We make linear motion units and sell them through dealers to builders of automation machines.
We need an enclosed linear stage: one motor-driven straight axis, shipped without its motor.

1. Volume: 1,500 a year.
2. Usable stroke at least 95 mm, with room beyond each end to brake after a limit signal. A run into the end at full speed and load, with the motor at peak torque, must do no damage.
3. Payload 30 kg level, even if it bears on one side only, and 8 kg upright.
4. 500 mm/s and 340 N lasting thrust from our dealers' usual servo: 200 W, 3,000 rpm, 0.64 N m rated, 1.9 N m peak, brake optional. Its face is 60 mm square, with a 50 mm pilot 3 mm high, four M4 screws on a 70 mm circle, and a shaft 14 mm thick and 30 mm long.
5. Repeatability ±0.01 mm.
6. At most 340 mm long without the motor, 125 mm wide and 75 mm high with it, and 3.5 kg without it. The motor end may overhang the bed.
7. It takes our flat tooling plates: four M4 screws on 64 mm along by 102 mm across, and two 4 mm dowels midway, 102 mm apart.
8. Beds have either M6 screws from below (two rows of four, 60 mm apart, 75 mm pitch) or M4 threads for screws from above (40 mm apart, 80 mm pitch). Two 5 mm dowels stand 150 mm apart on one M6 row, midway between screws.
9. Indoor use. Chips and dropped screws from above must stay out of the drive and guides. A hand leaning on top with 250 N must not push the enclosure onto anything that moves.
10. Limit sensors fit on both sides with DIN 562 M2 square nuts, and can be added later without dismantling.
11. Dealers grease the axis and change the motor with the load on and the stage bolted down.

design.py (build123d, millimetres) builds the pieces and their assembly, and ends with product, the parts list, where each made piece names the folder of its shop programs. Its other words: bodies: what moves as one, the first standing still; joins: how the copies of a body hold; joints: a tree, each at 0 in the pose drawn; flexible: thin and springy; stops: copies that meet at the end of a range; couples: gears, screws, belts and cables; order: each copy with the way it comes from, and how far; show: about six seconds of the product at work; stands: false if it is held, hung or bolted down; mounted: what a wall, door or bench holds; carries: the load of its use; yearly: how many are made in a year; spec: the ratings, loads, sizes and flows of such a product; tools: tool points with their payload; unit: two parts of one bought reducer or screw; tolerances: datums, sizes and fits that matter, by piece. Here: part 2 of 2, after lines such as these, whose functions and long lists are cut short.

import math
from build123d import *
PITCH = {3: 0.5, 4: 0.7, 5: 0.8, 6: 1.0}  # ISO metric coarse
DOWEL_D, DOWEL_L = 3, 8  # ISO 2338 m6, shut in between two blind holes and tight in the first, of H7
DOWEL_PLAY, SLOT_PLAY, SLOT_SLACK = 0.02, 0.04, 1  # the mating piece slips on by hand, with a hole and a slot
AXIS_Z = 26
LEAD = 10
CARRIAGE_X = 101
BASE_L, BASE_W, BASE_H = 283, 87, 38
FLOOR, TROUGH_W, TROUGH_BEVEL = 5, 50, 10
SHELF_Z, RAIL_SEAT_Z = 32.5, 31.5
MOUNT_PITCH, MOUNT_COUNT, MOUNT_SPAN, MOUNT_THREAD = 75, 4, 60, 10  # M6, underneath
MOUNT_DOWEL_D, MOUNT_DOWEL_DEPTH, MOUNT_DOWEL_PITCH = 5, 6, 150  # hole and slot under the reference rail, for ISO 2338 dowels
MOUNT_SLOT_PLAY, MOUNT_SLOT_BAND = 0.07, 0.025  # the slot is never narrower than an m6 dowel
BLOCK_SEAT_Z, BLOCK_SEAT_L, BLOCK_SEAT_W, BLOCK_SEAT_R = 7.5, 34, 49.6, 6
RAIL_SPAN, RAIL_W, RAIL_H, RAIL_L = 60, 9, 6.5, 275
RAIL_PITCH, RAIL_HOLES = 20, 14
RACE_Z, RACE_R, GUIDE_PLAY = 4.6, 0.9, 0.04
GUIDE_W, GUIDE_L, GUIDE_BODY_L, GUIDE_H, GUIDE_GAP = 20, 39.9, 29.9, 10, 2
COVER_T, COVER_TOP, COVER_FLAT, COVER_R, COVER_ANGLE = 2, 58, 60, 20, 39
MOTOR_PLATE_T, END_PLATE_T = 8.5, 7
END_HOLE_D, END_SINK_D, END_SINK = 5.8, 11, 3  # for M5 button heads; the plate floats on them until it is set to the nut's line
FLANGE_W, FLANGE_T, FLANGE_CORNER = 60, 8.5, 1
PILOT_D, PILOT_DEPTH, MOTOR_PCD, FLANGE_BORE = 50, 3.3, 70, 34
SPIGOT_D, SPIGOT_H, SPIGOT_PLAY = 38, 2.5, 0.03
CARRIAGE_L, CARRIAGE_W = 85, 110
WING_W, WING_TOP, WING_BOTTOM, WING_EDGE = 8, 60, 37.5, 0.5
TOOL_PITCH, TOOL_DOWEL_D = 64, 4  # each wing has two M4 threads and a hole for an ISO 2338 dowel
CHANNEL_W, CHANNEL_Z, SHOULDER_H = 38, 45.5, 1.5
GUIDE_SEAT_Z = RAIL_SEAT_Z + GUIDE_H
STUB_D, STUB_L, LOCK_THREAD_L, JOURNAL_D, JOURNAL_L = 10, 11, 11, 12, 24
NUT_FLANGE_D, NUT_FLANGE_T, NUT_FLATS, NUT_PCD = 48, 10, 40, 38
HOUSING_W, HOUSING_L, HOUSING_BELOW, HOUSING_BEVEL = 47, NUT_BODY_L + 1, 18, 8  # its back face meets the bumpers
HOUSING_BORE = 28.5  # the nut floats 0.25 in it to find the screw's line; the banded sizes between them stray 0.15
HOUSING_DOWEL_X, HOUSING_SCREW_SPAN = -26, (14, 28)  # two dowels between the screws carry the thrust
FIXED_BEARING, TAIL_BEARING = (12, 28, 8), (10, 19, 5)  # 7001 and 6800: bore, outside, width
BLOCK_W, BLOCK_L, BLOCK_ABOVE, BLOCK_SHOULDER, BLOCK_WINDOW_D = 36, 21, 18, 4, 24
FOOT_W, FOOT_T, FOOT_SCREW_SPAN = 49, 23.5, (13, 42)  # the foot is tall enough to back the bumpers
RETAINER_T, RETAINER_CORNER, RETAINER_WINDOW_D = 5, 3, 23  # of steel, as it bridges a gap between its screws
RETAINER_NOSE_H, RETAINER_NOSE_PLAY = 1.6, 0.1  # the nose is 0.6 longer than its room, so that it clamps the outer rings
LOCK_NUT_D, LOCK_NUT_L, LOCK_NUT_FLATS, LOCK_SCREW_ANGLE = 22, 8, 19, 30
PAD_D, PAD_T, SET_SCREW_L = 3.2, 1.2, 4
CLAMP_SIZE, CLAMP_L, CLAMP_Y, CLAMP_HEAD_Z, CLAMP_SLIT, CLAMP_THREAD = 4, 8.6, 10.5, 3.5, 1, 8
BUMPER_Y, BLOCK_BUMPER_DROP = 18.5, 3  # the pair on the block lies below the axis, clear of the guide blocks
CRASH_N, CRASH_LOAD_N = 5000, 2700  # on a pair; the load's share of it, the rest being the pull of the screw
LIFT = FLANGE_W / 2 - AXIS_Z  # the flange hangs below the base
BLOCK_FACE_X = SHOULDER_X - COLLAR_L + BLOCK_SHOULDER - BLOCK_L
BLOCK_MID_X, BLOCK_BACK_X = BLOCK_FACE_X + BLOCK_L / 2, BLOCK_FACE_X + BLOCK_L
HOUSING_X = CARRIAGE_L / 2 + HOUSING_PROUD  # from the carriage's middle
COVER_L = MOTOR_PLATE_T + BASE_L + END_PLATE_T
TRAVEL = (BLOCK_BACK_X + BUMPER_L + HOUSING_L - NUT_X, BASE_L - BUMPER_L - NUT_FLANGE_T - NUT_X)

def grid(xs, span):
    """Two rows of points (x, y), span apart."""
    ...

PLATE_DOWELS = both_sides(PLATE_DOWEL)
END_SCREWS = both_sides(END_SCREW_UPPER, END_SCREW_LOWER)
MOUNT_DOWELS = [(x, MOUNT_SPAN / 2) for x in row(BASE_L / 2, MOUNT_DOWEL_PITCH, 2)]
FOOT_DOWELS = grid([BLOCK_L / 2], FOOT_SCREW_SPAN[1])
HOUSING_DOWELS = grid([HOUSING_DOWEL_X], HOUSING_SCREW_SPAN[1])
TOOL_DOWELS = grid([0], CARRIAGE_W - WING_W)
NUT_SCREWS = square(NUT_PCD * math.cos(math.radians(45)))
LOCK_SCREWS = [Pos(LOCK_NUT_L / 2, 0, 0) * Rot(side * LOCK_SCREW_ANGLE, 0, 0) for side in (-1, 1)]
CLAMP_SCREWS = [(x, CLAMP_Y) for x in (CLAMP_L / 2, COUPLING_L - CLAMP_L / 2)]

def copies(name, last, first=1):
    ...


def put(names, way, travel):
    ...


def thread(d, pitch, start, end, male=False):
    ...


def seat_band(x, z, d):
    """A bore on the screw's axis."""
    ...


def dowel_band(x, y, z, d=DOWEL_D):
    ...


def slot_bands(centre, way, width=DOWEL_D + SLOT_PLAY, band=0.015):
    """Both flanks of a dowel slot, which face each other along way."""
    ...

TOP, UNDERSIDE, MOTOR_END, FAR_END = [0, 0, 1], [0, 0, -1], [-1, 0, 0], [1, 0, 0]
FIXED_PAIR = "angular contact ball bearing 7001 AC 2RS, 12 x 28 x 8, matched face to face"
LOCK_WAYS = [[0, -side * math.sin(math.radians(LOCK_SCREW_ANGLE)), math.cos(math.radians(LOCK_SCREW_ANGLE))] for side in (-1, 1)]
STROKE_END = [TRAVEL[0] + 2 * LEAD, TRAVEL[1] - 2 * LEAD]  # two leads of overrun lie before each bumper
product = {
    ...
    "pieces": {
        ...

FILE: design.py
        "Fixed bearing inner ring": {"bought": FIXED_PAIR, "material": "steel", "finish": "steel", "grams": 7},
        "Fixed bearing outer ring": {"bought": FIXED_PAIR, "material": "steel", "finish": "steel", "grams": 15},
        "Tail bearing inner ring": {"bought": "BEARING 6800"},
        "Tail bearing outer ring": {"bought": "BEARING 6800"},
        "Circlip": {"bought": "circlip DIN 471 10 x 1", "material": "spring steel", "finish": "blackened steel", "grams": 0.4, "flexible": True},
        "Lock nut": {"bought": "bearing lock nut M12 x 1 with two radial set screws", "material": "steel", "finish": "blackened steel", "grams": 15,
                     "threads": [thread(JOURNAL_D, 1, (0, 0, 0), (LOCK_NUT_L, 0, 0)),
                                 *[thread(4, PITCH[4], *((place * Pos(0, 0, r)).position for r in (LOCK_NUT_D / 2, (JOURNAL_D + PAD_T) / 2))) for place in LOCK_SCREWS]]},
        "Brass pad": {"bought": "brass set screw pad 3.2 x 1.2", "material": "brass", "finish": "brass", "grams": 0.1},  # pads and set screws come with the lock nut
        "Set screw, thread lock": {"bought": "ISO4026 M4x4"},
        "Coupling": {"bought": "backlash-free claw clamp coupling 32 x 32, spider of 92 Shore A, bores 14 and 10, 7.5 N m", "material": "aluminium", "finish": "aluminium", "grams": 50,
                     "threads": [thread(CLAMP_SIZE, PITCH[CLAMP_SIZE], (x, y, -CLAMP_SLIT / 2), (x, y, -CLAMP_THREAD)) for x, y in CLAMP_SCREWS]},
        "Clamp screw": {"bought": "ISO4762 M4x10"},  # these come with the coupling
        "Dowel": {"bought": "ISO2338 3x8"},
        "Rail screw": {"bought": "ISO4762 M3x8"},
        "Guide screw, thread lock": {"bought": "ISO4762 M3x8"},
        "Housing screw, thread lock": {"bought": "ISO4762 M4x10"},
        "Nut screw, thread lock": {"bought": "ISO4762 M5x20"},
        "Foot screw, thread lock": {"bought": "ISO4762 M4x10"},
        "Retainer screw, thread lock": {"bought": "ISO4762 M3x8"},
        "Plate screw": {"bought": "ISO4762 M5x12"},
        "End screw, thread lock": {"bought": "ISO7380 M5x12"},
        "Flange screw": {"bought": "ISO4762 M3x8"},
        "Bumper screw, thread lock": {"bought": "ISO7380 M3x8"},
        "Cover screw": {"bought": "ISO7380 M3x8", "material": "stainless steel", "finish": "stainless steel"},
    },
    "bodies": {
        "frame": ["Base-1"],
        "carriage": ["Carriage-1", "Nut housing-1", "Ball nut-1", "Grease nipple-1", *copies("Guide block", 4), *copies("Dowel", 6, 5),
                     *copies("Guide screw, thread lock", 16), *copies("Housing screw, thread lock", 4), *copies("Nut screw, thread lock", 4)],
        "screw": ["Ball screw-1", *copies("Spacer collar", 2), *copies("Fixed bearing inner ring", 2), "Tail bearing inner ring-1", "Circlip-1",
                  "Lock nut-1", *copies("Brass pad", 2), *copies("Set screw, thread lock", 2), "Coupling-1", *copies("Clamp screw", 2)],
    },
    "joins": [["Coupling-1", "Ball screw-1", "clamp"], ["Circlip-1", "Ball screw-1", "snap"]],
    "joints": [  # the screw back-drives: only the user's servo or its brake holds the carriage in place
        {"name": "travel", "type": "slide", "on": "frame", "moves": "carriage", "at": [CARRIAGE_X, 0, LIFT + RAIL_SEAT_Z + RACE_Z], "axis": [1, 0, 0], "range": list(TRAVEL)},
        {"name": "screw", "type": "hinge", "on": "frame", "moves": "screw", "at": [BLOCK_MID_X, 0, LIFT + AXIS_Z], "axis": [1, 0, 0]},
    ],
    "stops": [{"joint": "travel", "at": TRAVEL[k // 2], "between": [("Nut housing-1", "Ball nut-1")[k // 2], bumper]} for k, bumper in enumerate(copies("Bumper", 4))],
    "couples": [{"follows": "screw", "drive": "travel", "ratio": -360 / LEAD, "between": ["Ball screw-1", "Ball nut-1"], "unit": True}],
    # The load's plate bridges both wings; the tool point is the middle of that face, in the air above the cover
    "tools": [{"on": "Carriage-1", "at": [CARRIAGE_X, 0, LIFT + WING_TOP], "payload_kg": 30}],
    "carries": [{"on": ["Carriage-1"], "newtons": 300}],
    "stands": False,
    "mounted": ["Base-1"],  # by the user's two dowels and eight screws, M6 from below or M4 from above, the motor flange overhanging the bed
    "order": [
        {"put": ["Base-1"]},
        put(copies("Dowel", 2), TOP, 40), put(copies("Dowel", 4, 3), MOTOR_END, 10),
        {"group": "fixed support", "steps": [
            {"put": ["Bearing block-1"]},
            put(["Fixed bearing inner ring-2", "Fixed bearing outer ring-2"], MOTOR_END, 25),
            put(["Fixed bearing inner ring-1", "Fixed bearing outer ring-1"], MOTOR_END, 20),
            put("Bearing retainer-1", MOTOR_END, 10), put(copies("Retainer screw, thread lock", 4), MOTOR_END, 15),
            put(copies("Bumper", 2), FAR_END, 10), put(copies("Bumper screw, thread lock", 2), FAR_END, 25)]},
        put("@fixed support", TOP, 40), put(copies("Foot screw, thread lock", 4), UNDERSIDE, 20),
        put(copies("Rail", 2), TOP, 20), put(copies("Rail screw", 2 * RAIL_HOLES), TOP, 20),
        put(["Guide block-1", "Guide block-3"], FAR_END, 230), put(["Guide block-2", "Guide block-4"], FAR_END, 190),
        {"group": "slide", "steps": [
            {"put": ["Nut housing-1"]}, put(copies("Dowel", 6, 5), TOP, 10),
            put("Carriage-1", TOP, 20), put(copies("Housing screw, thread lock", 4), TOP, 25)]},
        {"put": ["@slide"], "path": [[0, 0, 1], [230, 0, 0]]},  # in from the far end, and down on the blocks
        put(copies("Guide screw, thread lock", 16), TOP, 25),
        {"group": "screw unit", "steps": [
            {"put": ["Ball screw-1", "Ball nut-1"]}, put("Grease nipple-1", FAR_END, 15), put("Spacer collar-2", MOTOR_END, 50),
            put(["Tail bearing inner ring-1", "Tail bearing outer ring-1"], FAR_END, 15), put("Circlip-1", FAR_END, 10)]},
        put("@screw unit", FAR_END, 275), put("Spacer collar-1", MOTOR_END, 55), put("Lock nut-1", MOTOR_END, 50),
        *[put(f"{name}-{k}", way, 12) for name in ("Brass pad", "Set screw, thread lock") for k, way in enumerate(LOCK_WAYS, 1)],
        put("Coupling-1", MOTOR_END, 40), put(copies("Clamp screw", 2), TOP, 25),  # the user tightens the first on the motor's shaft, with the cover drawn back
        {"group": "far end", "steps": [{"put": ["End plate-1"]}, put(copies("Bumper", 4, 3), MOTOR_END, 10), put(copies("Bumper screw, thread lock", 4, 3), MOTOR_END, 25)]},
        put("@far end", FAR_END, 25), put(copies("End screw, thread lock", 4), FAR_END, 20),
        # The nut's screws go in through the end plate on a bit 200 long, and are tightened with the carriage at the motor end.
        # The end plate, snug until then, is tightened with the carriage at the far end; both settings are made twice.
        put(copies("Nut screw, thread lock", 4), FAR_END, 160),
        put("Motor plate-1", MOTOR_END, 15), put(copies("Plate screw", 4), MOTOR_END, 25),
        put("Motor flange-1", MOTOR_END, 10), put(copies("Flange screw", 4), MOTOR_END, 20),
        put("Cover-1", FAR_END, COVER_L + 5), put(copies("Cover screw", 4), TOP, 15),
    ],
    "show": [{"move": {"travel": STROKE_END[1]}, "seconds": 1.5}, {"move": {"travel": STROKE_END[0]}, "seconds": 1.5},
             {"move": {"travel": sum(STROKE_END) / 2}, "seconds": 1}, {"move": {"travel": STROKE_END[1]}, "seconds": 1},
             {"move": {"travel": 0}, "seconds": 1}],
    "tolerances": {
        "Base": {"general": "ISO 2768-mK", "datums": [[BASE_L / 2, MOUNT_SPAN / 2, 0], [BASE_L / 2, (RAIL_SPAN + RAIL_W) / 2, (RAIL_SEAT_Z + SHELF_Z) / 2], [0, 0, FLOOR / 2]],
                 "features": [*[{"at": [x, y, RAIL_SEAT_Z], "place": 0.02} for x, y in grid([BASE_L / 2], RAIL_SPAN)],
                              {"at": [BLOCK_FACE_X, FOOT_SCREW_SPAN[1] / 2 - 2, BLOCK_SEAT_Z], "place": 0.03},
                              *[dowel_band(BLOCK_FACE_X + x, y, BLOCK_SEAT_Z - 2) for x, y in FOOT_DOWELS],
                              *[dowel_band(2, y, z) for y, z in PLATE_DOWELS],
                              dowel_band(*MOUNT_DOWELS[0], 2, MOUNT_DOWEL_D),
                              *slot_bands((*MOUNT_DOWELS[1], 2), (0, 1, 0), MOUNT_DOWEL_D + MOUNT_SLOT_PLAY, MOUNT_SLOT_BAND)]},
        "Carriage": {"general": "ISO 2768-mK", "datums": [[0, RAIL_SPAN / 2, GUIDE_SEAT_Z], [0, (RAIL_SPAN + GUIDE_W) / 2, GUIDE_SEAT_Z - SHOULDER_H / 2]],
                     "features": [*[{"at": [x, y, WING_TOP], "place": 0.02} for x, y in grid([TOOL_PITCH / 4], CARRIAGE_W - WING_W)],
                                  {"at": [HOUSING_X + HOUSING_DOWEL_X, 0, CHANNEL_Z], "place": 0.02},
                                  dowel_band(HOUSING_X + HOUSING_DOWEL_X, HOUSING_DOWELS[0][1], CHANNEL_Z + 2, DOWEL_D + DOWEL_PLAY),
                                  *slot_bands((HOUSING_X + HOUSING_DOWEL_X, HOUSING_DOWELS[1][1], CHANNEL_Z + 2), FAR_END),
                                  *[dowel_band(x, y, WING_TOP - 2, TOOL_DOWEL_D) for x, y in TOOL_DOWELS]]},
        "Motor plate": {"general": "ISO 2768-mK", "datums": [[0, 0, FLOOR / 2], [-2, *PLATE_DOWELS[0]]],
                        "features": [seat_band(-MOTOR_PLATE_T / 2, AXIS_Z, SPIGOT_D), dowel_band(-2, *PLATE_DOWELS[0], DOWEL_D + DOWEL_PLAY),
                                     *slot_bands((-2, *PLATE_DOWELS[1]), TOP)]},
        "End plate": {"general": "ISO 2768-mK", "datums": [[0, 0, FLOOR / 2], [END_PLATE_T / 2, 0, AXIS_Z + TAIL_BEARING[1] / 2]],
                      "features": [seat_band(END_PLATE_T / 2, AXIS_Z, TAIL_BEARING[1]),
                                   *[{"at": [1, y, z], "d": END_HOLE_D, "size": "H12", "position": 0.15} for y, z in END_SCREWS]]},
        "Motor flange": {"general": "ISO 2768-mK", "datums": [[0, 0, (PILOT_D + 2) / 2], [SPIGOT_H / 2, 0, (SPIGOT_D - SPIGOT_PLAY) / 2]],
                         "features": [seat_band(PILOT_DEPTH / 2 - FLANGE_T, 0, PILOT_D),
                                      {"at": [SPIGOT_H / 2, 0, (SPIGOT_D - SPIGOT_PLAY) / 2], "size": "js7", "ra": 0.8}]},
        "Bearing block": {"general": "ISO 2768-mK", "datums": [[BLOCK_L / 2, 0, BLOCK_SEAT_Z - AXIS_Z], [*FOOT_DOWELS[0], BLOCK_SEAT_Z - AXIS_Z + 2]],
                          "features": [seat_band(FIXED_BEARING[2], 0, FIXED_BEARING[1]), dowel_band(*FOOT_DOWELS[0], BLOCK_SEAT_Z - AXIS_Z + 2, DOWEL_D + DOWEL_PLAY),
                                       *slot_bands((*FOOT_DOWELS[1], BLOCK_SEAT_Z - AXIS_Z + 2), FAR_END)]},
        "Bearing retainer": {"general": "ISO 2768-mK", "datums": [[RETAINER_NOSE_H, 0, RETAINER_WINDOW_D / 2 + 1]],
                             "features": [{"at": [RETAINER_NOSE_H / 2, 0, (FIXED_BEARING[1] - RETAINER_NOSE_PLAY) / 2], "size": "h9"}]},
        "Nut housing": {"general": "ISO 2768-mK", "datums": [[-HOUSING_L / 2, 0, CHANNEL_Z - AXIS_Z], [0, 0, NUT_PCD / 2 - 2], [*HOUSING_DOWELS[0], CHANNEL_Z - AXIS_Z - 2]],
                        "features": [{"at": [-HOUSING_L / 2, 0, HOUSING_BORE / 2], "size": "H9", "position": 0.08},
                                     *[{"at": [-2, y, z], "d": 5, "position": 0.08} for y, z in NUT_SCREWS],
                                     *[dowel_band(x, y, CHANNEL_Z - AXIS_Z - 2) for x, y in HOUSING_DOWELS]]},
    },
    "spec": {"size": [FLANGE_T + COVER_L, CARRIAGE_W, LIFT + WING_TOP],
             "grams": 2800,
             "rpm": 3000,
             "loads": [{"on": "Carriage-1", "newtons": 300, "way": [0, 0, -1], "at": [CARRIAGE_X, (WING_W - CARRIAGE_W) / 2, LIFT + WING_TOP]},
                       # a pair of bumpers hit at full speed and peak torque, as one force
                       {"on": "End plate-1", "newtons": CRASH_N, "way": FAR_END, "at": [BASE_L, 0, LIFT + AXIS_Z]},
                       {"on": "Bearing block-1", "newtons": CRASH_LOAD_N, "way": MOTOR_END, "at": [BLOCK_BACK_X, 0, LIFT + AXIS_Z - BLOCK_BUMPER_DROP]},
                       {"on": "Cover-1", "newtons": 250, "way": [0, 0, -1], "at": [BASE_L / 2, 0, LIFT + COVER_TOP]},  # a leaning hand
                       {"joint": "screw", "newton_metres": 1.9}],  # the servo's peak
             "mates": [["Motor flange-1", "PCD 70"]],
             "work": [{"drive": "screw", "by": "motor", "out": "travel", "travel": TRAVEL[1] - TRAVEL[0], "newtons": 340, "rated": 640}]},
}
